**Kick-off memo: silenced diesel welder generator set**

Site welding contractors and hire fleets need one machine that welds where there is no mains and also runs tools and lighting. Noise complaints keep their open sets off town sites. We'll build a silenced diesel set for them, 400 a year.

**Needs**
- Stick welding: at least 250 A DC at 35% duty, and down to 40 A. No-load voltage within the 113 V DC of IEC 60974-1. Customers' leads have lugs for an M12 stud.
- Power at 50 Hz: 7 kVA at 400 V three-phase, 16 A at 230 V, 16 A at 110 V with its middle earthed. Customers' plugs are IEC 60309: 16 A five-pin, and 32 A three-pin for 230 V and 110 V. Full welding and full socket load needn't coincide.
- An eight-hour shift of normal site welding on one fill.
- Within 1,500 long, 850 wide and 900 mm high with everything shut; at most 450 kg fuelled.
- Lifted by one crane hook, hanging level, with strength for twice its fuelled weight.
- At most 70 dB(A) at 7 m. IP23, outdoors, -10 to 40 °C.
- An emergency stop in reach from outside. Opening the engine compartment must stop the engine.

**Given engine**
We have a supply contract for a water-cooled three-cylinder diesel, 719 cm3, 12.2 kW and 39 N m at 3,000 rpm, 46 N m at most. Housing SAE 5 (pilot 314.3, eight M10 on 333.4); flywheel SAE 6.5 (recess 215.9, six M8 on 200).

**Money and shop**
Factory cost should stay under €6,500. We are sheet-metal workers and electrical machine builders. No single part may need more than €5,000 of tooling, and final assembly is two fitters with one hoist.

# The design

**What the arc asks of the engine**

At 250 A the standard arc voltage is 20 + 0.04 × 250 = 30 V, so the arc takes 7.5 kW. Running the engine at 1,500 rpm would be quieter, but even its peak torque then gives only 46 × 157 = 7.2 kW, before any loss. The set must run at 3,000 rpm, and the enclosure has to deal with the noise.

I rate the welding circuit at 300 A, so that there is current in hand above 250 A. That is 300 × 32 = 9.6 kW, plus about 2.5 kW of electrical losses: 12.1 kW from a 12.2 kW engine. That is too close to call on estimated losses, so 300 A must be proved by a load test in hot air. At 250 A, even the same losses leave 2.2 kW.

**One alternator, two separate outputs**

3,000 rpm and 50 Hz mean two poles. A plain 400 V generator feeding a separate welding inverter would work, but it needs an inverter, a transformer and a second rectifier, which cost more than one rectifier and a chopper. I put two insulated windings into one stator of 36 slots instead. The welding winding has 12 turns a phase for 50 V; the auxiliary winding has 96 turns a phase for 400 V, a 48 V tap for its regulator, and a centre-earthed 110 V section. L3 is of thicker wire, because it alone feeds the 230 V socket: 20 A in 2.7 mm2.

The field is brushless. A small exciter and rotating diodes replace slip rings, whose brushes would wear and shed dust inside a closed set.

A two-bearing alternator would need a coupling, a second bearing and alignment. Mine has one 6306 at the free end; two 1.5 mm spring-steel discs bolt the other end to the flywheel. The engine's thrust bearing locates the rotor, so the outer ring floats in its seat. The air gap is 0.7 mm.

**Holding the welding current**

The 50 V winding feeds a diode bridge, six 22,000 µF capacitors and a transistor chopper, which holds the dialled current through a choke. Peak no-load voltage is 50 × 1.41 = 71 V. At 35% duty, 300 A heats like a steady 300 × √0.35 = 177 A, which is 3.5 A/mm2 in the 50 mm2 cables. The output ends at two brass M12 studs under insulating knobs, behind a bolted flap with a notch for the leads.

Sockets behind the same flap would make people open it to plug in a grinder. They go outside on the left front corner, with the emergency stop over them.

**Three bays and two air paths**

One open enclosure would let engine heat reach the electronics. Two bulkheads, 190 and 1,030 mm from the front, make a cool power bay, an engine bay and a hot muffler bay.

- The alternator's own fan draws air through the front corner slots, past the heat sink and through the windings.
- The radiator fan draws air through the doors and blows it over the muffler and out of the roof.

The inlets are 48 slots with about 0.045 m2; the roof has 70 outlet slots with 0.066 m2, since the air leaves hot. Each door has a duct 90 mm deep behind its slots, which shuts the level way out for sound. Doors, roof and end panels are partly lined with 20 mm foam. Baffles turn the air upward behind the corner slots and keep rain off the capacitors.

**Lifting by one hook**

Eyes on the 1.5 mm roof would pull on thin sheet and need a multi-leg sling. A steel arch inside carries the load straight to the base: a 50 × 60 × 3 box beam on two legs, with a 14 mm loop that stands in a well in the roof.

At the brief's limit, twice 450 kg is 8.8 kN. Each end of the loop pulls 4.4 kN, 236 mm from a leg, so the beam bends with 1,040 N m. Its section through the loop holes has a modulus of about 7,700 mm3: 135 MPa, against 235 MPa yield. The loop's strength isn't shown yet: its bar bends at the crown and is stressed higher than the beam. That must be worked out before the proof lift, and the bar thickened if it would yield. Channels also tie the arch to both bulkheads, and two of them carry the tank.

**Base, mounts and exhaust**

The base is two folded 3 mm rails with skids 140 mm wide, joined by end plates, cross members and a floor. Engine and alternator stand as one unit on four captive rubber mounts that stop it after 3 mm in every direction. The exhaust crosses that movement in a stainless bellows 230 mm long. The tank sits over the alternator. Inside it measures 507 × 307 × 132 mm, or 20.5 L, and takes 19 L with room for expansion.

**Making 400 a year without expensive tools**

- Enclosure, base and brackets are laser-cut, folded and welded. Pressed panels would break the tooling limit. Most bends have an inside radius equal to the sheet, and most panel screws go into clinch nuts, so a fitter rarely needs a hand behind the panel.
- The adaptor, end bracket and alternator fan are sand-cast A356, with 1.5° draft; bearing seat, spigots and exciter seat are turned. Die-casting tools are out of reach.
- Cores are stacked laminations; windings are wound and varnished here.
- Heat sink and coil retainers are sawn from extrusions, because each has one constant section.
- Fittings, shaft and hub are turned.

Engine, radiator, battery, mounts, gas springs, latches, breakers, sockets, power modules and capacitors are bought.

**Order of assembly**

1. Weld and coat the base; fit drains and mounts.
2. Bolt the rotor to the flywheel, add the adaptor, slide the stator over a film sleeve that keeps the air gap, close it with the end bracket, and lower the unit in.
3. Add arch, rear bulkhead, radiator, guards, muffler and exhaust.
4. Add choke, front bulkhead with its electronics, battery and tank.
5. Add control box, terminals and control panel from the open front.
6. Slide on the front panel, joining its two plug pairs; then rear panel, roof and doors.

**Check against the brief**

- **Size:** met. 1,340 × 757 × 772 mm over handle, sockets, drains and loop, within 1,500 × 850 × 900 mm.
- **Mass:** to be tested. I estimate 327 to 366 kg fuelled, under the 450 kg allowed.
- **250 A at 35%, and 40 A:** to be tested. The circuit is rated at 300 A; how low it can go depends on the control board. The weak spot is heat: while a 300 A arc burns, each phase of the welding winding carries about 140 A in 15.4 mm2, or 9 A/mm2.
- **No-load voltage:** met by calculation at 71 V, against 113 V. When full load is dropped, I estimate that 230 V may briefly reach 291 V; the welding side would then see 90 V. The surge itself must be tested, for the sake of connected tools.
- **Sockets:** to be tested. Ratings are √3 × 400 × 11.5 = 8.0 kVA, and 20 A each at 230 V and 110 V. The three IEC 60309 patterns are fitted.
- **M12 lugs:** met by the two M12 studs.
- **Eight hours:** to be tested. 19 L allows 2.4 L an hour.
- **Lift:** to be tested by a proof lift at twice the weight, which also covers welds and feet and shows whether it hangs level.
- **IP23:** missed as drawn. The air slots are 17 mm wide, and the roof's opening over the radiator cap is larger still, so a 12.5 mm ball gets in. They need mesh and a lid. Rain is to be tested.
- **Noise, cold start and 40 °C:** to be tested.
- **Stops:** the emergency stop is outside, and either side door cuts the fuel. The engine still runs down for a while, so belt and fan have slotted guards. Run-down is to be tested.
- **Cost:** not costed. Folded sheet, sand castings, the shared stator and the single bearing serve it, but a priced parts list must be set against the €6,500.
- **Tooling:** not shown. Casting patterns, extrusion dies and any lamination die need quotes, each under €5,000.
- **Two fitters, one hoist:** to be tried on the first set.

One trade-off and one further open point remain. The power bay has no hatch, so reaching its heat sink and capacitors means unbolting the front panel. The bellows' life at the mounts' stops is also still to be proved: the strain in its folds must be worked out before release, and a bellows with thinner plies fitted if they would crack, since the pipe bends at its ends leave no room for a longer one.

design.py (build123d, millimetres) builds the pieces and their assembly, and ends with product, the parts list, where each made piece names the folder of its shop programs. Its other words: bodies: what moves as one, the first standing still; joins: how the copies of a body hold; joints: a tree, each at 0 in the pose drawn; loops: pins that close a linkage; couples: gears, screws, belts and cables; followers: pushed along until they touch; springs: their two ends; order: each copy with the way it comes from, and how far; show: about six seconds of the product at work; yearly: how many are made in a year; spec: the ratings, loads, sizes and flows of such a product; drives: what moves each axis; tools: tool points with their payload; harnesses: wires and cables with their ends, holds and runs, cut to length; fills: oil, gas, sand, potting or vacuum in a vessel, not drawn. Part 1 of 9:

FILE: design.py
"""Silenced diesel welder and generator, 300 A DC and 8 kVA."""

import math
from collections import namedtuple

from build123d import *


SIDES = {"right": 1, "left": -1}
UP, DOWN, RIGHT, LEFT, FRONT, BACK = (0, 0, 1), (0, 0, -1), (1, 0, 0), (-1, 0, 0), (0, -1, 0), (0, 1, 0)
ADD, CUT, COMMON = Mode.ADD, Mode.SUBTRACT, Mode.INTERSECT
STANDING = (Align.CENTER, Align.CENTER, Align.MIN)
PITCH = {3: 0.5, 4: 0.7, 5: 0.8, 6: 1, 8: 1.25, 10: 1.5, 12: 1.75}

# Canopy. Its panels share one datum: the middle of the control end, on the floor.
LENGTH, HALF, HEIGHT, T = 1270, 340, 760, 1.5
SKIN, CEILING = HALF + T, HEIGHT - T  # outer face of roof skirts and side doors; underside of the roof
THIN, BRACKET_T, PLATE_T, SEAT_T = 1, 2, 3, 4  # gauges of the sheet inside
HEM_Z, SKIRT_Z, SKIRT_R, TOP_FLANGE = 137, 644, 10, 26
FRONT_JAMB, REAR_JAMB, JAMB_X, JAMB_LIP = 131, 1081, 320, 16
GAP, FOAM, SKIRT_FOAM, DUCT_FOAM = 3, 20, 30, 10  # gap round the doors; linings
SPONGE = {"jamb": 8, "head": 6, "sill": 2, "door": 6, "loop": 6, "window": 1.5, "radiator": 6}  # free thickness of the seals, squeezed by 25 to 38%
HEM_BOLT_Z, HEM_BOLT_X, SKIRT_BOLT_Z, ROOF_BOLT_X, BOLT_EDGE = 146, 256, 655, 182, 15
SLOT_W, SLOT_R = 17, 4
INLET_ROWS = [254 - 23 * k for k in range(4)]
CORNER_SLOT_Y, CORNER_SLOT_L = (38, 95), 47
BAFFLE_L, BAFFLE_DEEP, BAFFLE_H, BAFFLE_TIE = 116, 30, {"right": 200, "left": 120}, (26, 102)  # behind the corner slots
DOOR_SLOT_Y, DOOR_SLOT_L, DOOR_SLOT_RISE = (728, 798, 878, 948), 61, 6
ROOF_SLOT_X, ROOF_SLOT_L, ROOF_SLOT_PAIR = (-254, -178, -114, -38, 38, 114, 178, 254), 56, 24
ROOF_SLOT_Y = [965 + 60 * k for k in range(5)]
HATCH_Y, HATCH = 1056, (126, 88)  # opening over the radiator cap
TAIL_X, TAIL_Y, TAIL_HOLE = ROOF_SLOT_X[0], ROOF_SLOT_Y[-1], 58
WELL_Y, WELL, WELL_R, WELL_Z = 459, (230, 374), 30, 694
WELL_DRAIN, DOWNPIPE, FLOOR_DRAIN = (-80, 618), (-245, 655), (-135, 700)  # the well empties to the ground between the skids
RAIN_HOLE, RAIN_HOLES = 10, [(x, y) for x in (-110, 110) for y in (25, 160, 295, 590, 925, 1245)]  # in every bay between the cross members
HANDLE_X, HANDLE_Z, HANDLE_OUT, HANDLE_D, HANDLE_WALL, HANDLE_R = 288, 368, 52, 22, 2, 33
HANDLE_WAY = [(-HANDLE_X, 8, 0), (-HANDLE_X, -HANDLE_OUT, 0), (HANDLE_X, -HANDLE_OUT, 0), (HANDLE_X, 8, 0)]
HANDLE_PAD, PAD_EDGE = (50, 90), 18  # its leg along the side wall, and its height
RATING_AT, RATING, RATING_T, RIVET_EDGE, RIVET_HOLE = (157, 195), (153, 73), 0.5, 5, 2.5

# Base
BASE_X, BASE_H, BASE_T, SKID, LEDGE, RELIEF = HALF - T, 160, 3, 140, 30, 10
BASE_Y = (T + BASE_T, LENGTH - T - BASE_T)
FLOOR, DECK, MEMBER_W = RELIEF + T, 60, 60  # top of the floor and of the cross members
FLOOR_EARTHS = {"base": (-170, 90), "strap": (-190, 735)}
DRAIN_Y, DRAIN_SIDE = {"fuel": 572, "oil": 662, "coolant": 920}, {"fuel": 1, "oil": 1, "coolant": -1}
DRAIN_Z, DRAIN_BOLTS, DRAIN_D, DRAIN_OUT, DRAIN_OPENING, DRAIN_SPACER = 45, 66, 24, 12, 44, 15
DRAIN_PORT, DRAIN_THREAD, DRAIN_TAIL, DRAIN_FLANGE_T = (16, 1.5), 15, -27, 6
DRAIN_FLANGE_Z = (-BASE_T - DRAIN_SPACER, -BASE_T - DRAIN_SPACER - DRAIN_FLANGE_T)
DRAIN_HOSE, FUEL_HOSE, TAIL_L, TAIL_WALL = 12, 8, 23, 1.5
DRAIN_HOLE, FUEL_HOLE = DRAIN_HOSE + 2.2, FUEL_HOSE + 2.2  # for the welded nipples

# Control end
BAY_X, BAY_Z, SHELF_Z, SILL_BOLT_Z = 268, (400, 721), 524.5, 388
PANEL_Y, STOP_Y, STOP_W, SLOPE_Z = 64, 20, 12, 424
DOOR_Z, CONTROL_DEEP, DOOR_DEEP = (528, BAY_Z[1] - GAP), 16, 15
WINDOW_AT, WINDOW, WINDOW_R, WINDOW_SCREWS = (-12, 653.5), (260, 59), 12, (136, 36)
PANE, PANE_R, PANE_Z = (290, 88), 6, (-T - 4, -T - 1)  # behind its gasket
FLAP_Z, FLAP_STEP, FLAP_KNEE, FLAP_KICK = (411, 518.5), (16, 441), 428, 4
FLAP_PIN, FLAP_KNUCKLE, FLAP_BOLT = (0, 522), 5, (-250, 449)  # the pin lies in the front face, so that the flap folds back on the door
SOCKET_Y, SOCKET_Z = 87, (510, 415, 320)  # outside on the left front corner, so that the flap stays bolted over the welding terminals
STUD_X, STUD_Z, TERMINAL_BOARD = (86, 186), 481, (180, 70, 10)
STUD_D, STUD_ENDS, STUD_COLLAR, STUD_SUNK = 12, (-42, 34), (24, 8), 2
TERMINAL_KNOB, KNOB_THREAD, FLAP_STOP_Z = (50, 24), 20, 455
Plug = namedtuple("Plug", "shroud inside circle pins pin deep earth")
CEE_16, CEE_32 = Plug(56.1, 48.8, 26.5, 5, 5, 37, -90), Plug(57.3, 49.7, 25, 3, 6, 45, -90)  # IEC 60309, earth at 6 h
CEE_SITE = CEE_32._replace(earth=-30)  # IEC 60309 for 110 V, earth at 4 h
SOCKET_FLANGE, SOCKET_SCREWS, SOCKET_BACK = (75, 6), (60, 60), (54, 24)  # side and thickness; diameter and depth behind the panel
LID_PIN, LID_T, LID_KNUCKLE, LID_OPEN = (38, -2), 6, (8, 20), 105  # the pin lies over the axis and behind the mouth
TERMINAL_OPENING, TERMINAL_SCREWS = (148, 46), (166, 56)
OUTPUT_SCREWS, CONTROL_SCREWS, FLAP_SCREWS = (492, 505), ((488, 120), (0, 608)), ((-230, -70, 70, 230), 32)
IDLE_SWITCH_AT, ROCKER_CUTOUT, ROCKER_DEEP, ROCKER_TILT = (190, 640), (22, 44), 28, 12
FRAME_SIDE, FRAME_HEAD, FRAME_RAIL, DRIVER_ROOM = 34, 20, (517, 542), 14  # of the frame behind the panels
HOOD_DEEP, BOX_PLAY, BOX_FOOT, BOX_BOLT_X = 74, 1.5, SLOPE_Z + 7, 282  # the hood of the front panel laps over the control box
BOX_FLANGES = {(BOX_FOOT, 496): (477,), (524, 702): (545, 688)}  # their spans and bolts
BOND_D, BOND_AT = 6, {"Output panel": (-205, 470), "Left intake baffle": (100, 215), "Control panel": (-212, 645)}  # earth studs
KNOBS = {"arc force": (-64, 624), "current": (8, 624)}
TICK_SPAN, TICK_W, TICK_DEEP, TICK_ANGLES = (19, 23), 0.8, 0.3, range(-45, 226, 27)
METERS, KEY_AT = [(-156, 638), (-82, 672)], (72, 616)
METER_CUTOUT, DIAL_HOLE, LAMP_HOLE, DEVICE_HOLE = (45, 45), 8.3, 12.2, 22.4  # cutout 45 and 22 mm holes
LAMPS = [(60, 644), (0, 680), (30, 680), (60, 680), (90, 680)]
STOP_AT, BOX_HOLE = (SOCKET_Y, 608), (150, 685)  # y and z of the emergency stop, over the sockets, and of the hole for its wires
BREAKER_AT, BREAKER_BACK, POLE = (-45, 573), 63.5, 17.8
BREAKERS = {"Site breaker": (2, -4), "Single-phase breaker": (1, -2.5), "Three-phase breaker": (3, -0.5), "Leakage breaker": (4, 3)}  # poles, place in poles
POLES, BREAKER_H, BREAKER_NOSE, BREAKER_MOUTH, TOGGLE_LEVEL, BRACKET_X, RAIL_L = 10, 85, 45, 30, 70, 112, 216
BRACKET_DROP = -8  # the breakers' bracket passes under the control board

# Doors, hinges, latches and stays
DOOR_Y = (FRONT_JAMB + GAP, REAR_JAMB - GAP)
DOOR_MID, HINGE_Z, HINGE_SPREAD = sum(DOOR_Y) / 2, SKIRT_Z - 2, 622
SIDE_DOOR_Z, SILL_Z = (HEM_Z + 2, HINGE_Z - 2), BASE_H + GAP
DUCT_Y, DUCT_L, DUCT_Z, DUCT_DEEP, DUCT_LINED = sum(DOOR_SLOT_Y) / 4, 300, (174, 370), 90, 234  # its throat is 1.4 times the slots
JAMB_SEAL = (SPONGE["jamb"], JAMB_LIP - 2, SIDE_DOOR_Z[1] - SILL_Z - GAP)
RIB_Y, RIB_L, STIFFENER_Z = 342, 380, (600, SIDE_DOOR_Z[1] - 2 * T)
Hinge = namedtuple("Hinge", "length width knuckle hole across along")
SIDE_HINGE, FRONT_HINGE, FRONT_HINGE_Z = Hinge(75, 50, 7, 5.5, 13, (-24, 7)), Hinge(60, 46, 5, 4.5, 14, (22, -7)), (573, 668)
Latch = namedtuple("Latch", "flange cup screws tip pivot lift travel")
FRONT_LATCH = Latch((134, 80), (96, 54), (107, 57), 77, (34, -8), 30, 9.5)
SIDE_LATCH = Latch((108, 124), (98, 100), (96, 113), 60.5, (-30, -15), 40, 7.5)
FRONT_LATCH_AT, SIDE_LATCH_Z, LATCH_RIM, LATCH_DEEP, LATCH_LOCK = (186, 571), 216, 2.5, 20, (-10, 26)
LATCH_BOLT_Z, LATCH_BOLT_W, LATCH_SPRING, STRIKE_W, STRIKE_PLAY = (-30, -22), 18, (-10, 18), 30, 0.2  # the seals take up the play
SIDE_OPEN, FRONT_OPEN, FLAP_OPEN = 110, 170, 165
STAY_Y, STAY_OPEN, STAY_STROKE, STAY_TUBE, STAY_PIN, STAY_HOLE = 601, 365, 150, 196, 11, 8.1
STAY_FOOT, STAY_HEAD = (280, 324), (318, 547)  # x and z of the eyes

ARCH_Y, ARCH_X, ARCH_W, LEG_W, ARCH_WALL, BEAM_Z, SEAT_Z, FOOT_T = 565, 278, 50, 40, 3, (630, 690), 150, 6
ARCH_FOOT, ARCH_BOLTS = (LEG_W + 10, 114), 84
LOOP_R, LOOP_D, LOOP_HOLE, LOOP_Z, LOOP_LEG = 42, 14, 14.5, 723, 100
LOOP_PITCH = 2 * LOOP_R - 0.4  # the legs spring against the sides of their holes
LOOP_WAY = [(-LOOP_R, 0, -LOOP_LEG), (-LOOP_R, 0, LOOP_R), (LOOP_R, 0, LOOP_R), (LOOP_R, 0, -LOOP_LEG)]
TANK_X, TANK_Y, TANK_Z, TANK_FLOOR = 255, (215, 525), (530, 670), 535
FILLER_Y, NECK_D, NECK_HOLE, NECK_TOP, NECK_THREAD, NECK_PITCH = 362, 56, 66, 748, 12, 3
SENDER_AT, FUEL_OUT, TANK_DRAIN, FUEL_BACK = (-180, 370), (150, 500), (200, 500), (60, 612)
NECK_BORE, STRAINER_SEAT, SENDER_PORT, SENDER_BOSS, TANK_BAFFLE_X = 45, (48, 2), (30, 1.5), (40, 10), 85
NECK_SPIGOT, SENDER_SPIGOT = 53, 36  # they set neck and boss in the cover for welding
TIE_W, TIE_H, TIE_Z, TIE_BOLT = 48, 34, 674, 20
BATTERY_AT, BATTERY, BATTERY_ROD, ROD_X = (-240, 372, DECK + BRACKET_T), (129, 238, 203), 220, -48  # the hold-down lies on the edge away from the posts
POSTS, POST_X, POST_H, CLAMP_STUD = {"Plus": (-94, 19.5), "Minus": (94, 17.9)}, 40, 17, (25, 0, 9)  # battery posts, taper 1 in 9
CLEANER_AT, CLEANER_FOOT, CLEANER_BOLTS = (180, 705, 575), 80, (50, 618)  # pitch and y of its bolts
FILTER_AT, FILTER_BOLTS = (220, 630, 470), (32, 498)  # pitch and z of its bolts
HOSE_TAB, CLIP_EYE, CLIP_FOOT = ((-12, 61), 24), (-24, 10), 1.2  # the tabs on the legs; the middle of a P-clip's eye, from its screw

# Engine. Its datum is the crank axis at the SAE 5 face.
CRANK_Z, SAE_Y = 250, 585
SAE_PILOT, SAE_CIRCLE, SAE_OUTSIDE = 314.3, 333.4, 356
DISC_D, DISC_CIRCLE, DISC_SEAT, DISC_T, HUB_CIRCLE = 215.9, 200, 30.2, 1.5, 76  # SAE 6.5 flywheel
MOUNT_X, MOUNT_Y, MOUNT_H, FOOT_W, FOOT_BEND = 140, {"alternator": 380, "engine": 800}, 50, 80, 8
MOUNT_CUP, MOUNT_RUBBER, MOUNT_PLATE, MOUNT_NECK, MOUNT_PLAY = 60, (50, 34), 2.5, 24, 3  # the cup stops the cap after so much, every way
CASE_X, BLOCK_Y, BORES_Y, DECK_Z, HEAD_Z, PORT_Z = 95, (75, 330), (130, 202, 274), 205, 270, 235
BORE, THROW, ROD_L, THROWS = 67, 34, 126, (10, 130, 250)  # 67 x 68; where the three crank pins stand
JOURNAL, CRANK_PIN, PISTON_PIN, ROD_W, BAY_W, PISTON_Z = 50, 38, 20, 22, 52, (-24, 44)
BELT_Y, SPINDLE_END, FAN_SEAT = 380, 335, 405
PULLEYS = {"crank": (0, 0, 110), "fan": (0, 170, 90), "charger": (-146, 140, 60)}  # x, z, pitch diameter
EXHAUST_PORT, EXHAUST_FLANGE, FLANGE_T, GASKET_T = (-125, 205, PORT_Z), (82, 82), 8, 1
GLOW_X, GLOW_Y, GLOW_TOP, BOSS_Y, BOSS_R = 42, [y - 10 for y in BORES_Y], 20, 48, 180
BARREL_X, JACKET_X, HEAD_X, GEAR_CASE_Y, ROCKER_X, INJECTOR_X, INLET_Z = 62, 68, 70, 360, -16, 60, (212, 258)
CHARGER_EARS, CHARGER_BRACKET = [(0, 64), (48, -54)], (BLOCK_Y[1], BLOCK_Y[1] + 8)  # pivot and clamp bolt, from its axis
CHARGER_SWING = (-8, 11)  # about the pivot: 15 of slack to lay the belt on, 20 of take-up
PUMP_X, PUMP_Y, PUMP_Z, DELIVERY = (96, 136), (150, 255), (62, 140), [(127, 165 + 15 * k) for k in range(3)]
LEVER_X, LEVER_T, LEVER_AT, LEVER_RISE, LEVER_TAIL, CLEVIS_W = 146.5, 3, (200, 128), 42, 24, 11  # the governor's speed lever
IDLE_STROKE, IDLE_NOSE, IDLE_NUT, IDLE_SPRING = 12, (20, 1.5, 14), (27, 7), (14, 44)  # the spring's ends, from the actuator's face
IDLE_PIN = PUMP_Y[1] + SEAT_T - LEVER_AT[0] + IDLE_STROKE / 2

# Alternator. Its z runs along the shaft from the SAE 5 face toward the control end.
CORE_D, CORE_PRESS, CORE_BORE, CORE_Z, AIR_GAP = 250, 0.08, 140, (110, 250), 0.7
CORE_PIN, CORE_PIN_Z, CORE_PIN_CLEAR, CORE_PIN_DEEP = (6, 12), sum(CORE_Z) / 2, 6.5, 11  # two pins through the shell hold the core against a short circuit's jolt
SLOTS, SLOT, SLOT_SPAN, LINER, LINER_LIP, WEDGE, TURNS_R = 36, 8, (71.5, 96.5), 0.3, 3.5, 1.5, 115
LAYER_GAP, END_TURNS, CORE_DUCTS = (86, 87.5), (6, 26), (12, 28, 3)  # radii between the windings; overhang of the welding winding; air ducts in the back of the core
AUXILIARY_TURNS = (106, 44)  # radius and overhang; the copper of 7.5 slots, which crosses in the end turns at 5/6 pitch, fills 0.45 of either ring
SEPARATOR_LEG, BARRIER_R, BARRIER_T, BARRIER_LAP = (5, 0.5), LAYER_GAP[1] + 0.1, 1.5, 7  # reinforced insulation between the windings: 1.5 through it, and 7 round every edge
SHELL_Z, SHELL_D, SHELL_T, SPIGOT, TIE_CIRCLE, TIE_THREAD, TIE_PROUD, EAR_T = (60, 300), 258, 5, 4, 282, 20, 14, 14
LEAD_Z, LEAD_OPENING, LEAD_BOX, LEAD_TOP, LEAD_X, LUG_Z = 272, (96, 34), (124, 60), 150, 26, 180
DRAFT, STOCK = 1.5, 3  # of the castings
CORNERWISE = (4, 45)  # count and first angle of the tie rods and of the exciter's ribs
THROAT_R, AIR_INLET_D, AIR_INLETS = CORE_D / 2 - 9, 38, (140, 8, 22.5)  # circle, count and first angle of the inlets
EYE_R, BAFFLE_Z = 80, (48, 54)  # the baffle before the fan: its eye is two thirds of the blades' tips, and passes the rotor
BARREL_D, SAE_FLANGE, OUTLETS, OUTLETS_Z, SCREEN_Z, SCREEN_T = 304, 12, (150, 26), 33, (15, 57), 1
SCREEN_SPAN, SCREEN_SCREWS = 176, 166  # degrees
POLE_W, COIL_SPAN, COIL_BUILD, POLE_WRAP, RETAINER_T, DAMPER_T = 64, (26, 45), (27, 15), 0.5, 2, 3
RETAINER_BACK, RETAINER_D, POLE_LIP = 6, 137, 3  # thickness between its tongues; it bends to 60 MPa at 3000 rpm
DAMPER_D, DAMPER_HOLE, DAMPER_L = 6.35, 6.6, CORE_Z[1] - CORE_Z[0] + 2 * DAMPER_T + 4
DAMPER_CIRCLE, DAMPER_ANGLES = 124, [pole + 11 * k for pole in (0, 180) for k in range(-3, 4)]
HUB_SEAT, COLLAR_D, CORE_SEAT, EXCITER_SEAT, CENTRE_HOLE = 40, 50, 44, 35, 6.7
HUB_FLANGE, HUB_BOSS = (100, 18), 60
FAN_Z, FAN_D, FAN_HUB, FAN_T, FAN_BLADES, FIRST_BLADE, BLADE_ROOT = (10, 45), 248, 66, 5, 12, 15, 62
Key = namedtuple("Key", "seat w h long sunk z")
DRIVE_KEY, EXCITER_KEY = Key(HUB_SEAT, 12, 8, 56, 5, 8), Key(EXCITER_SEAT, 10, 8, 36, 5, 311)  # DIN 6885 A
EXCITER_Z, EXCITER_D, EXCITER_BORE, EXCITER_POLES, EXCITER_SLOTS, DIODE_Z = (310, 335), 180, 111, 8, 12, 286
EXCITER_POLE, EXCITER_SHOE, EXCITER_COIL = ((56, 80), 18), ((52, 60), 32), ((60 + POLE_WRAP, 75), 7)  # radial span, and width or build
EXCITER_MAGNET = ((55.7, 57.7), 6)  # in two like poles, so that the voltage builds up by itself
EXCITER_SLOT, EXCITER_WEDGE, EXCITER_TURNS, SLOT_MOUTH = ((38.5, 52), 9), (51, 52), (2, 11), 3
EXCITER_CIRCLE, EXCITER_THREAD, CIRCLIP_GROOVE = 168, 12, (33, (EXCITER_Z[1], EXCITER_Z[1] + 1.6))  # DIN 471 35 x 1.5
DIODE_POSTS = {"U": (-12, 34), "V": (0, 34), "W": (12, 34), "+": (12, -34), "-": (-12, -34)}
BEARING_Z, BEARING, END_Z, END_FLOAT = 350, (30, 72, 19), 375, 2  # 6306; the engine's thrust bearing locates the rotor
CREEP_RING, CREEP_GROOVE, CREEP_Z = 2.5, (76, 3.4), BEARING_Z + BEARING[2] / 2  # an O-ring keeps the outer ring from turning once the bracket is warm

# Bulkheads, cooling and exhaust
WALL_T, WALL_X, FRONT_WALL, REAR_WALL, WALL_KNEE, WALL_FOOT = T, 318, 190, 1030, 682, 20
WALL_HEAD, WALL_FLANGE, WALL_FLANGE_TOP = 925, 24, SKIRT_Z - 6  # where the rear one meets the roof lining; the side flanges
WALL_BOLT_X, INTAKE_D, INTAKE_RING = (-230, -150, 150, 230), 190, (230, 15)
WALL_RIB, WALL_RIB_X, SHORT_RIB = (36, 16), (-120, 136, 217), (302, 420)  # depth and flange; they stand beside the heat sink and each row of cans, whose first mode so lies near 80 Hz, well over the running speed
CROSS_RIB_Z, CROSS_RIB_FLANGE, RIB_TIE_Z, RIB_TIES = 492, (500, 32), 514, {"side": 200, "wall1": 90, "wall2": -30, "wall3": -150}
FAN_AXIS = CRANK_Z + PULLEYS["fan"][1]
RADIATOR, RADIATOR_SPACER, RADIATOR_DEEP, HEADER, FILLER_TOP = (380, 330), (10, 4), 50, 48, 285
RADIATOR_Y, RADIATOR_EAR, RADIATOR_BOLTS, SHROUD_DEEP, SHROUD_D = REAR_WALL + WALL_T + RADIATOR_SPACER[1], 26, (410, 350), 28, 306
GUARD_X, GUARD_Y, GUARD_Z, GUARD_T = {"right": 214, "left": 226}, 909, (172, 584), THIN
GUARDS = {  # side, span and tabs. The left one is parted under the exhaust, and slides out by the door; the right one does once the bottle is unbolted
    "right": ("right", GUARD_Z, (290, 550)), "left": ("left", (GUARD_Z[0], 420), (215, 300)), "upper": ("left", (422, GUARD_Z[1]), (533, 566))}
GUARD_SLOT, GUARD_PITCH, GUARD_MARGIN = (40, 8), (48, 14), 34  # no finger passes a slot
BOTTLE_AT, CAP_D, CAP_THREAD, CAP_PITCH = (272, REAR_WALL, 414), 34, 8, 3
CAP_SEAT, CAP_BORES = 27, (18, 26)  # the cap's valve shuts a seat so far under the rim, below the overflow
PIPE_D, PIPE_R, PIPE_X, FLEX_Y, FLEX_T, FLEX_HOLE = 38, 57, -268, (850, 1080), 0.8, 68
FOLDS, FOLD_PITCH, FOLD_R, FOLD_T, BRAID_T = 37, 5, (20.5, 28.5), 0.25, 0.5  # when the engine rocks to its stops the ends shear by 10, and a fold gives 0.22
FLEX_CUFFS, FLEX_ENTRY = (12, 25), 35  # the welded and the clamped end; the pipes reach so far in
PIPE_BORE, PIPE_HOLE = PIPE_D - 2 * T, PIPE_D + 0.2
MUFFLER_X, MUFFLER_D, MUFFLER_Z, MUFFLER_PORT, MUFFLER_FEET, MUFFLER_FOOT = (-150, 270), 140, 245, 33, (-90, 160), (100, 36)
MUFFLER_Y, INLET_Y, PIPE_Z, BAFFLE_X = TAIL_Y - MUFFLER_PORT, TAIL_Y - 2 * MUFFLER_PORT, CRANK_Z + PORT_Z, (0, 120)
EXHAUST_WAY = [(EXHAUST_PORT[0] - 2, *EXHAUST_PORT[1:]), (PIPE_X, *EXHAUST_PORT[1:]), (PIPE_X, FLEX_Y[0] - SAE_Y + FLEX_ENTRY, PORT_Z)]
INLET_WAY = [(PIPE_X, FLEX_Y[1] - FLEX_ENTRY, PIPE_Z), (PIPE_X, INLET_Y, PIPE_Z), (PIPE_X, INLET_Y, MUFFLER_Z), (MUFFLER_X[1] - 70, INLET_Y, MUFFLER_Z)]
TAIL_WAY = [(MUFFLER_X[0] + 80, TAIL_Y, MUFFLER_Z), (TAIL_X, TAIL_Y, MUFFLER_Z), (TAIL_X, TAIL_Y, HEIGHT - 3)]
MUFFLER_BOLTS = (22, 70)  # from the back of a foot, and their pitch
TAIL_STAY_AT, WEEP_D, BLANKET_D, BAND_X = (-296, 600), 4, MUFFLER_D + 12, (-125, 35, 235)
LAGGED_D, TAIL_STAY_W = PIPE_D + 8, 30

# Welding circuit and boards
SINK, SINK_BASE, SINK_THREAD, FIN_T, FIN_PITCH, FINS = (260, 219, 70), 16, 11, 3, 12, 19
SINK_FOOT, SINK_BOLTS = (22, 4), (200, SINK[1] + 24)
CHOPPER_SCREWS, BRIDGE_SCREWS, MODULE_FOOT, MODULE_THREAD, POST_THREAD = (48, 93), (62, 93), 3, 13, 12
SINK_Y, MODULE_H, BAR = FRONT_WALL - SINK[2], 30, (24, 3)
BAR_Y, BAR_HOLE, LINK_Z, LINK_OFFSET = SINK_Y - MODULE_H, 6.6, CRANK_Z + 14, BAR[0] / 2 + 3
CHOPPER_X, BRIDGE_X, BRIDGE_DC, BRIDGE_AC = 70, -65, 20, -24
CAPACITOR_X, CAPACITOR_Z, CAPACITOR_PITCH = (185, 265), (218, 296, 374), 31.7  # six cans share the 150 A of ripple: 25 A each in a 300 A weld, 15 A over the duty
CAN_WASHER, CAN_HOLE, CAN_STUD = (56, 2), 20.2, 16  # the cans are insulated from the bulkhead
CAN_H, LINK_FILM, LINK_RIM, LINK_CLEAR, LINK_JOGGLE = FRONT_WALL - CAN_WASHER[1] - BAR_Y, 1, (32, 16), 22, (110, 140)
LINK_STEP, LINK_SPACER_D = BAR[1] + LINK_FILM, 14  # the minus plate lies over the plus plate and the film, on spacers
SENSOR_Z, POST_Z, MODULE_PITCH, SNUBBER_TAB, SENSE_TAB, SENSE_TIP = 182, 156, 28, 0.8, 0.8, (32, 0, 4)
BLEEDER_X, BLEEDER_TAGS = 7, {"plus": (0, 43, 12), "minus": (0, -43, 12)}
MINUS_POST_AT, INSULATOR_THREAD, THERMOSTAT_Z = (82, 345), 14, 317  # the welding return leaves from a post of its own on the heat sink
CHOKE_AT, CHOKE, CHOKE_GAP = (210, 100, FLOOR + 6), 150, 2  # EI core 150
FORMER, FORMER_WALL, CHOKE_COIL, CHOKE_FOOT, CHOKE_BOLTS = CHOKE / 3 + 5, 2, 94, 42, (124, 112)
CHOKE_TAGS, TAG, TAG_Z, TAG_HOLE = {"in": (-12, -36), "out": (12, -46)}, (20, 3), (35, 160), 148
BOARDS = {"Control board": ((160, 639), (180, 120), [(-5, 55), (-25, -55)]), "Regulator board": ((-150, 655), (120, 80), [])}
BOARD_Y, BOARD_T, BOARD_EDGE, STANDOFF = FRONT_WALL - 8, 1.6, 5, (4.2, 10)
PLUGS = {  # of the control board: the nets from pin 1 onward
    "J1": "BAT RUN SAFE CRANK GLOW CHARGE OIL HOT FUEL IDLE LEVEL +12V GND GND GND GND",
    "J2": "BAT RUN SAFE CRANK",
    "J3": "GND FORCE +5V GND SET +5V",
    "J4": "+12V DATA GND - - +12V DATA GND",
    "J5": "+12V LAMP1 +12V LAMP2 +12V LAMP3 +12V LAMP4 +12V LAMP5",
    "J6": "G E",
    "J7": "+12V AMPS GND SINK GND ARC+ ARC-",
    "J8": "CT1 CT2 CT3 CT4 GND",
    "J10": "FULL CT",
}
GROMMET, GROMMETS, SWITCH_X, SWITCH_Z = (35, 22), [(-170, 430), (LEAD_X, 425), (168, 462)], 302, 440
CLEAT_TAB, CLEAT_WALL, LEAD_CLEAT, CABLE_CLEAT = ((-12, 28), 18), 2, (21.5, 27), (13, 22)  # rubber-lined clips: bore, and its distance from the screw
WALL_CLEAT_Z, CABLE_CLEAT_Z, CABLE_CLEAT_ANGLE = 362, (200, 90), 120  # the starter cable runs along the stator, far from the battery's minus post
SWITCH_H, SWITCH_SCREWS, PLUNGER_LEVEL, PLUNGER_TRAVEL = 30, 20, 12.5, (-2, 4)  # of the door switches
STRIP_AT, STRIP_PITCH, STRIP_W, WIRE_LEVEL = (8, 510), 14, 30, 12
CT_AT, CT_WINDOW, CT_WINDOWS, CT_CASE = (STRIP_AT[0] + STRIP_PITCH, 556), 9, 4, (58, 14, 25)  # its first three windows stand over the phases of the strip
BRACKET_FOOT = PANEL_Y + BREAKER_BACK - FRONT_WALL
RELAY_X, RELAY_Z, FUSES_Z, FUSE_PITCH, FUSE_FEED = -250, {"glow": 385, "start": 345}, 280, 14, (-22, 38, 12)
RELAY_SCREW, FUSE_BOX_H, FUSE_BOX_SCREWS, FUSE_BLADES = (-33, 0), 20, (-38, 54), 9.3
RELAY_BLADES = {"30": (6, 0, 6), "87": (6, 0, 22), "85": (6, -8.4, 14), "86": (6, 8.4, 14)}  # ISO 7588
WALL_TIES = [(-225, 420, "Z"), (-60, 475, "X"), (-170, 480, "X"), (-207, 435, "Z"), (-195, 325, "Z"), (-195, 598, "Z"),
             (116, 420, "Z"), (116, 532, "Z"), (62, 420, "Z"), (162, 533, "Z"), (-60, 505, "X"), (-225, 290, "Z"), (92, 532, "Z"),
             (-20, 606, "X"), (-92, 565, "Z"), (56, 484, "Z")]  # bridges in the front bulkhead, and the way of the loom
RAIL_TIES, TIE_BRIDGE, MOUNT_BRIDGE = (286, 426), 6, (16, 0, 7)


# Features that the pieces share

def about(size, middle=0):
    return middle - size / 2, middle + size / 2


def corners(size, middle=(0, 0)):
    return [(u, v) for u in about(size[0], middle[0]) for v in about(size[1], middle[1])]


def polar(d, angle):
    return d / 2 * math.cos(math.radians(angle)), d / 2 * math.sin(math.radians(angle))


def bolt_circle(d, count, start=0):
    return [polar(d, start + 360 * k / count) for k in range(count)]


def rounded_wire(points, radii, closed):
    """Straight runs through the points, with an arc of the given radius at each."""
    points, turns = [Vector(p) for p in points], []
    for k, (p, r) in enumerate(zip(points, radii)):
        if r:
            a, b = (points[k - 1] - p).normalized(), (points[(k + 1) % len(points)] - p).normalized()
            half = math.radians(a.get_angle(b)) / 2
            turns.append((p + a * (r / math.tan(half)), p + (a + b).normalized() * (r / math.sin(half) - r), p + b * (r / math.tan(half))))
        else:
            turns.append((p,))
    edges = []
    for turn, following in zip(turns, turns[1:] + turns[:closed]):
        if len(turn) == 3:
            edges.append(Edge.make_three_point_arc(*turn))
        if (following[0] - turn[-1]).length > 1e-6:
            edges.append(Edge.make_line(turn[-1], following[0]))
    return Wire(edges)


def outline(*points):
    """A face through corners (u, v) or (u, v, radius)."""
    return Face(rounded_wire([p[:2] for p in points], [p[2] if len(p) > 2 else 0 for p in points], True))


def patch(u, v, r=0):
    return outline((u[0], v[0], r), (u[1], v[0], r), (u[1], v[1], r), (u[0], v[1], r))


def oblong(size, middle=(0, 0), r=0):
    return patch(about(size[0], middle[0]), about(size[1], middle[1]), r)


def discs(d, *middles):
    return [Face(Wire.make_circle(d / 2, Plane((u, v, 0)))) for u, v in middles or [(0, 0)]]


def hexagon(flats):
    return outline(*bolt_circle(flats / math.cos(math.pi / 6), 6))


def around(face, count, start=0):
    return [face.rotate(Axis.Z, start + 360 * k / count) for k in range(count)]


def prism(axis, span, *faces, mode=ADD):
    """Extrudes a sketch over a span of an axis. The sketch's u and v are y, z for X; x, z for Y; x, y for Z."""
    low, high = sorted(span)
    plane = {"X": Plane.YZ.offset(low), "Y": Plane.XZ.offset(-high), "Z": Plane.XY.offset(low)}[axis]
    with BuildSketch(plane) as sketch:
        add(faces)
    extrude(sketch.sketch, amount=high - low, dir=plane.z_dir, mode=mode)


def block(x, y, z, r=0, mode=ADD):
    prism("Z", z, patch(x, y, r), mode=mode)


def fold(axis, span, points, t, r=None):
    """Folded sheet. One face runs through the points; the metal lies to its left, or to its right if t is negative. Inside radius r, or t."""
    r, points = r or abs(t), [Vector(p) for p in points]
    ways = [(b - a).normalized() for a, b in zip(points, points[1:])]
    near, far = [], []
    for p, a, b in zip(points, ways[:1] + ways, ways + ways[-1:]):
        q, turn = p + Vector(UP).cross(a + b) * (t / (1 + a.dot(b))), a.cross(b).Z * t
        radii = (0, 0) if abs(turn) < 1e-6 else (r + abs(t), r) if turn > 0 else (r, r + abs(t))
        near.append((p.X, p.Y, radii[0]))
        far.append((q.X, q.Y, radii[1]))
    prism(axis, span, outline(*near, *far[::-1]))


def inset(span, by):
    return span[0] + by, span[1] - by


def ring(axis, span, outside, bore, middle=(0, 0), mode=ADD):
    prism(axis, span, discs(outside, middle)[0] - discs(bore, middle)[0], mode=mode)


def turned(*profile, at=Location(), mode=ADD):
    """Revolves a profile of (radius, z) about the z axis of a place."""
    with BuildSketch(Plane.XZ) as sketch:
        add(outline(*profile))
    revolve(sketch.sketch.moved(at).faces(), axis=Axis.Z.located(at), mode=mode)


def hose_tail(d, tip, root):
    """Profile of a tail for a hose of bore d: lead-in, bead and shank."""
    way = math.copysign(1, root - tip)
    return [(d / 2 - 0.6, tip), (d / 2 + 0.3, tip + 2.5 * way), (d / 2 + 0.3, tip + 3.5 * way), (d / 2, tip + 4.5 * way), (d / 2, root, 0.4)]


def threaded(d, pitch, tip, root):
    """Profile of an outside thread: chamfer, crest and the relief before its shoulder."""
    lead, core = math.copysign(pitch, root - tip), d / 2 - 0.75 * pitch
    return [(core, tip), (d / 2, tip + 0.75 * lead), (d / 2, root - 3 * lead), (core, root - 1.5 * lead), (core, root, 0.4)]


def ground_seat(d, start, shoulder):
    """Profile of a ground seat: lead-in, seat and the relief before its shoulder, DIN 509 E 0.8 x 0.3."""
    way = math.copysign(1, shoulder - start)
    return [(d / 2 - 0.5, start), (d / 2, start + 1.5 * way), (d / 2, shoulder - 2.5 * way), (d / 2 - 0.3, shoulder - 1.5 * way), (d / 2 - 0.3, shoulder, 0.8)]


def drafted(z, *faces, mode=ADD):
    """Extrudes a sketch from one level to another, narrowing by the foundry's draft."""
    with BuildSketch(Plane.XY.offset(z[0])) as sketch:
        add(faces)
    extrude(sketch.sketch, amount=z[1] - z[0], taper=DRAFT, mode=mode)


def pipe(points, r, d, bore=0):
    """A rod, tube or hose through the points, bent at radius r."""
    with BuildSketch(Plane(points[0], z_dir=Vector(points[1]) - Vector(points[0]))) as sketch:
        Circle(d / 2)
        if bore:
            Circle(bore / 2, mode=CUT)
    sweep(sketch.sketch.faces(), path=rounded_wire(points, [0, *[r] * (len(points) - 2), 0], False))


def seat(point, out, x_dir=None):
    """A place whose z points out of a face."""
    return Plane(point, x_dir=x_dir or (BACK if abs(Vector(out).X) > 0.9 else RIGHT), z_dir=out).location


def facing(out, level, places):
    """Places on a face that looks along an axis and lies at that level; u and v as for a sketch."""
    k = [abs(c) for c in out].index(1)
    return [seat((*p[:k], level, *p[k:]), out) for p in places]


def on(place, level, places):
    return [place * Location((u, v, level)) for u, v in places]


def spot(place, point=(0, 0, 0)):
    return [round(c, 3) for c in (place * Location(point)).position]


def heading(place, way=UP):
    return [round(c, 5) for c in (place * Location(way)).position - place.position]


def both_sides(x, y, z):
    """A place on the right, and the same turned half round on the left."""
    return [Location((s * x, y, z), (0, 0, 90 - 90 * s)) for s in SIDES.values()]


def spun(place, count, z=0):
    return [place * Location((0, 0, z), (0, 0, 360 * k / count)) for k in range(count)]


# Where the units stand

FLIP = Location((0, 0, 0), (180, 0, 0))
ENGINE = Location((0, SAE_Y, CRANK_Z))
ALTERNATOR = seat((0, SAE_Y, CRANK_Z), FRONT)
SAE_HOLES, DISC_HOLES, HUB_HOLES = bolt_circle(SAE_CIRCLE, 8, 22.5), bolt_circle(DISC_CIRCLE, 6), bolt_circle(HUB_CIRCLE, 6, 30)
TIE_HOLES, EXCITER_HOLES = bolt_circle(TIE_CIRCLE, *CORNERWISE), bolt_circle(EXCITER_CIRCLE, *CORNERWISE)
SCREENS = [ALTERNATOR * Location((0, 0, 0), (0, 0, angle)) for angle in (45, 225)]
LEAD_OUTLETS = [ALTERNATOR * at for at in facing(BACK, LEAD_TOP, [(x, LEAD_Z - SPIGOT) for x in about(2 * LEAD_X)])]
WALL_GROMMETS = facing(FRONT, FRONT_WALL, GROMMETS)
LEAD_AXIS = LEAD_CLEAT[0] / 2 + CLEAT_WALL
WALL_TAB = seat((GROMMETS[0][0] + LEAD_AXIS, FRONT_WALL - CLEAT_TAB[0][1], WALL_CLEAT_Z), LEFT, BACK)
STATOR_TABS = [LEAD_OUTLETS[0] * seat((-LEAD_CLEAT[1], LEAD_AXIS, CLEAT_TAB[0][1]), FRONT, DOWN),
               *[ALTERNATOR * Location((0, 0, z), (0, 0, CABLE_CLEAT_ANGLE)) * seat((SHELL_D / 2 + CLEAT_TAB[0][1], 0, 0), FRONT, LEFT) for z in CABLE_CLEAT_Z]]
LEAD_CLIPS, CABLE_CLIPS = [STATOR_TABS[0] * Location((0, 0, 0), (0, 0, -90)), WALL_TAB], STATOR_TABS[1:]
INTAKE_BAFFLES = both_sides(HALF - T, sum(CORNER_SLOT_Y) / 2, INLET_ROWS[-1] - SLOT_W)
RADIATOR_AT = Location((0, RADIATOR_Y, FAN_AXIS))
RADIATOR_CAP = RADIATOR_AT * Location((0, RADIATOR_DEEP / 2, FILLER_TOP))
MOUNTS = facing(UP, DECK, [(x, y) for y in MOUNT_Y.values() for x in about(2 * MOUNT_X)])
DRAINS = [seat((s * BASE_X, DRAIN_Y[name], DRAIN_Z), (s, 0, 0)) for name, s in DRAIN_SIDE.items()]
DRAIN_ENDS = {name: tuple(spot(at, (0, 0, DRAIN_TAIL - 0.5))) for name, at in zip(DRAIN_Y, DRAINS)}  # of their hoses
FRONT_HINGES = facing(FRONT, 0, [(-BAY_X, z) for z in FRONT_HINGE_Z])
SIDE_HINGES = {side: [seat((s * SKIN, y, HINGE_Z), (s, 0, 0), DOWN) for y in about(HINGE_SPREAD, DOOR_MID)] for side, s in SIDES.items()}
LATCHES = {**{side: seat((s * SKIN, DOOR_MID, SIDE_LATCH_Z), (s, 0, 0), DOWN) for side, s in SIDES.items()}, "control": facing(FRONT, 0, [FRONT_LATCH_AT])[0]}
STAY_SHUT = math.dist(STAY_FOOT, STAY_HEAD)
STAYS = {side: seat((s * STAY_HEAD[0], STAY_Y, STAY_HEAD[1]), BACK, (s * (STAY_FOOT[0] - STAY_HEAD[0]), 0, STAY_FOOT[1] - STAY_HEAD[1])) for side, s in SIDES.items()}
SOCKETS = [seat((-HALF, SOCKET_Y, z), LEFT, FRONT) for z in SOCKET_Z]
SOCKET_SIZES = {"Three-phase socket": CEE_16, "Single-phase socket": CEE_32, "Site socket": CEE_SITE}
LIDS = [at * Location((0, 0, SOCKET_FLANGE[1] + size.deep)) for at, size in zip(SOCKETS, SOCKET_SIZES.values())]
STUDS = facing(FRONT, PANEL_Y - TERMINAL_BOARD[2] + STUD_SUNK, [(x, STUD_Z) for x in STUD_X])
TERMINALS, KEY_SWITCH, IDLE_SWITCH = facing(FRONT, PANEL_Y, [(sum(STUD_X) / 2, STUD_Z), KEY_AT, IDLE_SWITCH_AT])
BOX_X, BOX_TOP = BAY_X - BOX_PLAY, BAY_Z[1] - BOX_PLAY
STOP_BUTTON, BOX_GROMMET = seat((-HALF, *STOP_AT), LEFT), seat((T - BOX_X, *BOX_HOLE), RIGHT)
BOND_STUDS = {name: facing(*((RIGHT, BAFFLE_DEEP - HALF) if name == "Left intake baffle" else (BACK, PANEL_Y)), [at])[0] for name, at in BOND_AT.items()}
DIALS = dict(zip(KNOBS, facing(FRONT, PANEL_Y, KNOBS.values())))
RAIL = facing(FRONT, PANEL_Y + BREAKER_BACK, [BREAKER_AT])[0]
BREAKER_PLACES = {name: RAIL * Location((place * POLE, 0, 0)) for name, (_, place) in BREAKERS.items()}
TOGGLE = Location((0, 0, TOGGLE_LEVEL))
HEAT_SINK, CHOPPER, BRIDGE, SENSOR, POST = facing(FRONT, SINK_Y, [(0, CRANK_Z), (CHOPPER_X, CRANK_Z), (BRIDGE_X, LINK_Z), (CHOPPER_X, SENSOR_Z), (CHOPPER_X, POST_Z)])
SENSE_RESISTORS = {"plus": seat((CHOPPER_X, BAR_Y - BAR[1], CRANK_Z - MODULE_PITCH), FRONT), "minus": seat((CHOPPER_X, BAR_Y - BAR[1] - SNUBBER_TAB, CRANK_Z), FRONT)}
DOOR_SWITCHES = {side: seat((s * SWITCH_X, FRONT_WALL + WALL_T, SWITCH_Z), BACK, (s, 0, 0)) for side, s in SIDES.items()}
HANDLE_ENDS = [(x, HANDLE_Z) for x in about(2 * HANDLE_X)]
EARTH, WINDOW_PLACE, RATING_PLACE = facing(FRONT, 0, [(0, HEM_BOLT_Z), WINDOW_AT, RATING_AT])
STRIP, LOAD_SENSOR = facing(FRONT, FRONT_WALL, [STRIP_AT, CT_AT])
*RELAYS, FUSE_BOX = facing(BACK, FRONT_WALL + WALL_T, [(RELAY_X, z) for z in (*RELAY_Z.values(), FUSES_Z)])
MINUS_POST, THERMOSTAT, BLEEDER, *SINK_TIES = facing(FRONT, SINK_Y, [MINUS_POST_AT, (CHOPPER_X, THERMOSTAT_Z), (BLEEDER_X, LINK_Z), (36, 350), (110, 350), (110, 280)])
POTENTIOMETERS = [at * Location((0, 0, 0), (0, 0, turn)) for at, turn in zip(DIALS.values(), (90, -90))]  # their tags face each other
METER_PLACES = facing(FRONT, PANEL_Y, METERS)
POST_CLAMPS = {pole: Location(BATTERY_AT) * Location((POST_X, y, BATTERY[2])) for pole, (y, _) in POSTS.items()}
STARTER, STOP_SOLENOID = ENGINE * seat((-135, BLOCK_Y[0], 40), BACK), ENGINE * seat((sum(PUMP_X) / 2, PUMP_Y[0], 108), FRONT)
IDLE_ACTUATOR = ENGINE * seat((LEVER_X, PUMP_Y[1] + SEAT_T, LEVER_AT[1] + LEVER_RISE), BACK)
SPEED_LEVER = ENGINE * seat((LEVER_X, *LEVER_AT), RIGHT, (0, -IDLE_STROKE / 2, LEVER_RISE))  # at full speed
CLEVIS_PIN = IDLE_ACTUATOR * seat((CLEVIS_W / 2, 0, -IDLE_PIN), RIGHT)
OIL_FILTER, DIPSTICK = ENGINE * seat((CASE_X, 280, 20), RIGHT), ENGINE * Location((CASE_X, 120, -30))
OIL_SWITCH, COOLANT_SWITCH = ENGINE * seat((-CASE_X, 290, -15), LEFT), ENGINE * seat((-35, 88, 240), FRONT)
BIG_ENDS = [Vector(x, y, z) for y, angle in zip(BORES_Y, THROWS) for x, z in [polar(2 * THROW, angle)]]
SMALL_ENDS = [Vector(0, at.Y, at.Z + math.sqrt(ROD_L**2 - at.X**2)) for at in BIG_ENDS]
RODS, PISTONS = [ENGINE * seat(big, BACK, small - big) for big, small in zip(BIG_ENDS, SMALL_ENDS)], [ENGINE * Location(at) for at in SMALL_ENDS]
GLOW_PLUGS = [ENGINE * Location((GLOW_X, y, HEAD_Z)) for y in GLOW_Y]
BOSSES = [ENGINE * seat((x, BOSS_Y, z), (x, 0, z), (z, 0, -x) if angle > 90 else FRONT) for angle in (50, 90, 120, 150, 180) for x, z in [polar(2 * BOSS_R, angle)]]  # on the flywheel housing
BLOCK_TIES = [*BOSSES[:-1], *[ENGINE * seat((-JACKET_X, y, 150), LEFT, DOWN) for y in BORES_Y[:2]], ENGINE * seat((-CASE_X, 252, 42), LEFT)]
MANIFOLD_TIES = [ENGINE * at for at in facing(DOWN, INLET_Z[0], [(81, 130), (81, 272)])]
TIE_MOUNTS = dict(zip(("right", "top", "left", "cable", "jacket1", "jacket2", "crankcase", "manifold1", "manifold2", "gate", "sink1", "sink2"), BLOCK_TIES + MANIFOLD_TIES + SINK_TIES))
SENDER = Location((*SENDER_AT, TANK_Z[1] + SENDER_BOSS[1]))
ARCH_FACES = about(ARCH_W, ARCH_Y)
HOSE_TABS = [seat((229, ARCH_FACES[1], 250), FRONT), seat((LEG_W / 2 - ARCH_X + PLATE_T, DOWNPIPE[1] + CLIP_EYE[0], 400), RIGHT, FRONT)]
BATTERY_RODS = [(BATTERY_AT[0] + ROD_X, y) for y in about(BATTERY[1] + 12, BATTERY_AT[1])]
CHOKE_HOLES = [(x, z) for x in about(CHOKE * 5 / 6) for z in (CHOKE / 12 + 8, CHOKE * 3 / 4 + CHOKE_GAP)]
FOOT_HOLES = corners((50, 26), (MOUNT_Y["engine"] - SAE_Y, -32))
FLANGE_HOLES = corners((58, 58), EXHAUST_PORT[1:])
FLOOR_STUDS = {name: facing(UP, RELIEF, places) for name, places in (  # their heads are flush, so that nothing stands out under the floor
    ("floor earths", FLOOR_EARTHS.values()), ("choke", corners(CHOKE_BOLTS, CHOKE_AT)),
    ("muffler", [(x + MUFFLER_BOLTS[0], y) for x in MUFFLER_FEET for y in about(MUFFLER_BOLTS[1], MUFFLER_Y)]))}


def on_belt(name):
    return ENGINE * seat((PULLEYS[name][0], 0, PULLEYS[name][1]), BACK)


def through_clip(k, reach):
    """Two points on the upright way of a hose through the P-clip of a tab, from above."""
    x, y, z = spot(HOSE_TABS[k], (CLIP_EYE[0], 0, CLIP_EYE[1]))
    return [(x, y, z + reach), (x, y, z - reach)]


def module_holes(pole):
    """Screws of the plus (1) or minus (-1) link plate in the bridge and the chopper."""
    return [(x, LINK_Z + pole * MODULE_PITCH / 2) for x in (BRIDGE_X + BRIDGE_DC, CHOPPER_X)]

def can_holes(pole):
    """The plus (1) or minus (-1) terminals of the capacitors, or their studs (0)."""
    return [(x + pole * CAPACITOR_PITCH / 2, z) for x in CAPACITOR_X for z in CAPACITOR_Z]


def leaf_holes(hinge, leaf):
    """Holes of the fixed (-1) or the moving (1) leaf."""
    return [(leaf * hinge.across, -leaf * y) for y in hinge.along]


def leaf_seats(places, hinge, leaf):
    return [s for place in places for s in on(place, T, leaf_holes(hinge, leaf))]


def row(count, pitch, middle=0):
    return [middle + pitch * (k - (count - 1) / 2) for k in range(count)]


def bridge_slots(u, v, along_u):
    """Two slots with a bridge between them, for a cable tie."""
    return [oblong((7, 3), (u, v + k)) if along_u else oblong((3, 7), (u + k, v)) for k in about(TIE_BRIDGE + 3)]


def board_holes(name, middle=(0, 0)):
    """At the corners, and further ones beside the plugs."""
    _, (long, wide), further = BOARDS[name]
    return [(middle[0] + u, middle[1] + v) for u, v in corners((long - 2 * BOARD_EDGE, wide - 2 * BOARD_EDGE)) + further]


# Screwed joints: the screw, the seats of the heads, the grip, the nut, and the copy that carries a clinch or weld nut; a list gives one for each seat
Fixing = namedtuple("Fixing", "screw seats grip nut host", defaults=(None, None))
CLEAR = {3: 3.4, 4: 4.5, 5: 5.5, 6: 7, 8: 9, 10: 11}
CLINCH = {4: (5.4, 7.9, 2), 5: (6.4, 8.7, 2), 6: (8.7, 11, 4)}  # hole, body, height
LOCK_T, EARTHS = 0.7, ("front earths", "rear earths", "control box")
RIBBED_T, CONE, DISC_SPRING = 0.8, ("Conical washer M6", 1.5), ("Disc spring M6", 1)  # the disc spring lies flat under the 3 N m that cans and modules bear
LAPS = {**dict.fromkeys(("link bars", "plus terminals", "minus terminals", "minus post", "bridge", "output bar"), DISC_SPRING), "choke tags": CONE}
FRONT_BOLT_Y, REAR_BOLT_Y = inset((0, FRONT_JAMB), BOLT_EDGE), inset((REAR_JAMB, LENGTH), BOLT_EDGE)


def panel_bolts(seats, grip, host):
    return Fixing("Flange bolt M6x12", seats, grip, "Clinch nut M6", host)


def earth_bolts(seats, grip, host):
    """Panel bolts on toothed washers, which bite through the paint."""
    return panel_bolts([at * Location((0, 0, LOCK_T)) for at in seats], grip + LOCK_T, host)


def lap_bolts(seats, grip, long=(), nut=None, length=12, washer=DISC_SPRING):
    """Bolts on spring washers, which keep a joint in the welding circuit pressed as it warms and cools. The long ones pass a lug as well as a bar."""
    return Fixing([f"Flange bolt M6x{length + 4 * (k in long)}" for k in range(len(seats))], [at * Location((0, 0, washer[1])) for at in seats], grip + washer[1], nut)


def skirt_seats(ys):
    return [at for s in SIDES.values() for at in facing((s, 0, 0), s * SKIN, [(y, SKIRT_BOLT_Z) for y in ys])]


FIXINGS = {
    "front hem": panel_bolts(facing(FRONT, 0, [(x, HEM_BOLT_Z) for x in about(2 * HEM_BOLT_X)]), T + BASE_T, "End plate-1"),
    "rear hem": panel_bolts(facing(BACK, LENGTH, [(k * HEM_BOLT_X, HEM_BOLT_Z) for k in (-1, 0, 1)]), T + BASE_T, "End plate-2"),
    "roof front": panel_bolts(facing(UP, HEIGHT, [(k * ROOF_BOLT_X, FRONT_BOLT_Y[0]) for k in (-1, 0, 1)]) + skirt_seats(FRONT_BOLT_Y), 2 * T, "Front panel-1"),
    "roof rear": panel_bolts(facing(UP, HEIGHT, [(k * ROOF_BOLT_X, REAR_BOLT_Y[1]) for k in (-1, 0, 1)]) + skirt_seats(REAR_BOLT_Y), 2 * T, "Rear panel-1"),
    "sill": panel_bolts(facing(FRONT, 0, [(k * HEM_BOLT_X, SILL_BOLT_Z) for k in (-1, 0, 1)]), 2 * T, "Output panel-1"),
    "control box": earth_bolts(facing(FRONT, FRONT_WALL - T, [(x, z) for x in about(2 * BOX_BOLT_X) for bolts in BOX_FLANGES.values() for z in bolts]), T + WALL_T, "Front bulkhead-1"),
    "rating plate": Fixing("Blind rivet", facing(FRONT, -RATING_T, corners([size - 2 * RIVET_EDGE for size in RATING], RATING_AT)), T + RATING_T),
    "output panel": Fixing("Pan screw M5x10", facing(FRONT, PANEL_Y, [(x, OUTPUT_SCREWS[1]) for x in about(OUTPUT_SCREWS[0])]), T + BRACKET_T, "Clinch nut M5", "Panel frame-1"),
    "control panel": Fixing("Pan screw M5x10", facing(FRONT, PANEL_Y, corners(*CONTROL_SCREWS)), T + BRACKET_T, "Clinch nut M5", "Panel frame-1"),
    "sockets": Fixing("Pan screw M4x12", [s for at in SOCKETS for s in on(at, SOCKET_FLANGE[1], corners(SOCKET_SCREWS))], SOCKET_FLANGE[1] + T, "Clinch nut M4", "Front panel-1"),
    "terminal board": Fixing("Pan screw M4x16", on(TERMINALS, TERMINAL_BOARD[2], corners(TERMINAL_SCREWS)), TERMINAL_BOARD[2] + T, "Clinch nut M4", "Output panel-1"),
    "flap hinge": Fixing("Pan screw M4x6", facing(UP, SHELF_Z + T, [(x, FLAP_SCREWS[1]) for x in FLAP_SCREWS[0]]), 1 + T, "Clinch nut M4", "Flap hinge fixed leaf-1"),
    "flap": panel_bolts(facing(FRONT, 0, [FLAP_BOLT]), T + BRACKET_T, "Flap tab-1"),
    "rail": Fixing("Pan screw M4x6", on(RAIL, -1, [(x, 0) for x in about(RAIL_L - 16)]), 1 + T, "Clinch nut M4", "Breaker bracket-1"),
    "breaker bracket": Fixing("Pan screw M5x10", on(RAIL, BRACKET_FOOT + T, corners((2 * BRACKET_X + 26, 16), (0, BRACKET_DROP))), T + WALL_T, "Clinch nut M5", "Front bulkhead-1"),
    "window": Fixing("Button screw M4x12", facing(FRONT, 0, [(WINDOW_AT[0] + i * WINDOW_SCREWS[0], WINDOW_AT[1] + k * WINDOW_SCREWS[1]) for i in (-1, 0, 1) for k in (-1, 1)]), -PANE_Z[0]),
    "control frame leaves": Fixing("Pan screw M4x6", leaf_seats(FRONT_HINGES, FRONT_HINGE, -1), 2 * T, "Clinch nut M4", "Front panel-1"),
    "control door leaves": Fixing("Pan screw M4x6", leaf_seats(FRONT_HINGES, FRONT_HINGE, 1), 2 * T, "Clinch nut M4", "Control door-1"),
    "control latch": Fixing("Latch screw M3x10", on(LATCHES["control"], LATCH_RIM, corners(FRONT_LATCH.screws)), LATCH_RIM + T, "Lock nut M3"),
    "front bulkhead": panel_bolts(facing(UP, DECK + WALL_T, [(x, FRONT_WALL + WALL_FOOT) for x in WALL_BOLT_X]), WALL_T + BRACKET_T, "Bulkhead member-1"),
    "rear bulkhead": panel_bolts(facing(UP, DECK + WALL_T, [(x, REAR_WALL + WALL_FOOT) for x in WALL_BOLT_X]), WALL_T + BRACKET_T, "Bulkhead member-2"),
    "radiator": Fixing("Flange bolt M6x16", facing(BACK, RADIATOR_Y + 2, corners(RADIATOR_BOLTS, (0, FAN_AXIS))), 2 + RADIATOR_SPACER[1] + WALL_T, "Clinch nut M6", "Rear bulkhead-1"),
    "guards": panel_bolts(facing(FRONT, REAR_WALL - GUARD_T, [(SIDES[side] * (GUARD_X[side] + 15), z) for side, _, tabs in GUARDS.values() for z in tabs]), GUARD_T + WALL_T, "Rear bulkhead-1"),
    "bottle": panel_bolts(facing(FRONT, REAR_WALL - 3, [(x, BOTTLE_AT[2] - 15) for x in about(26, BOTTLE_AT[0])]), 3 + WALL_T, "Rear bulkhead-1"),
    "tailpipe": panel_bolts(facing(BACK, REAR_WALL + WALL_T + PLATE_T, [TAIL_STAY_AT]), PLATE_T + WALL_T, "Rear bulkhead-1"),
    "exhaust flange": Fixing("Flange bolt M8x20", [ENGINE * at for at in facing(LEFT, EXHAUST_PORT[0] - FLANGE_T, FLANGE_HOLES)], FLANGE_T + GASKET_T),
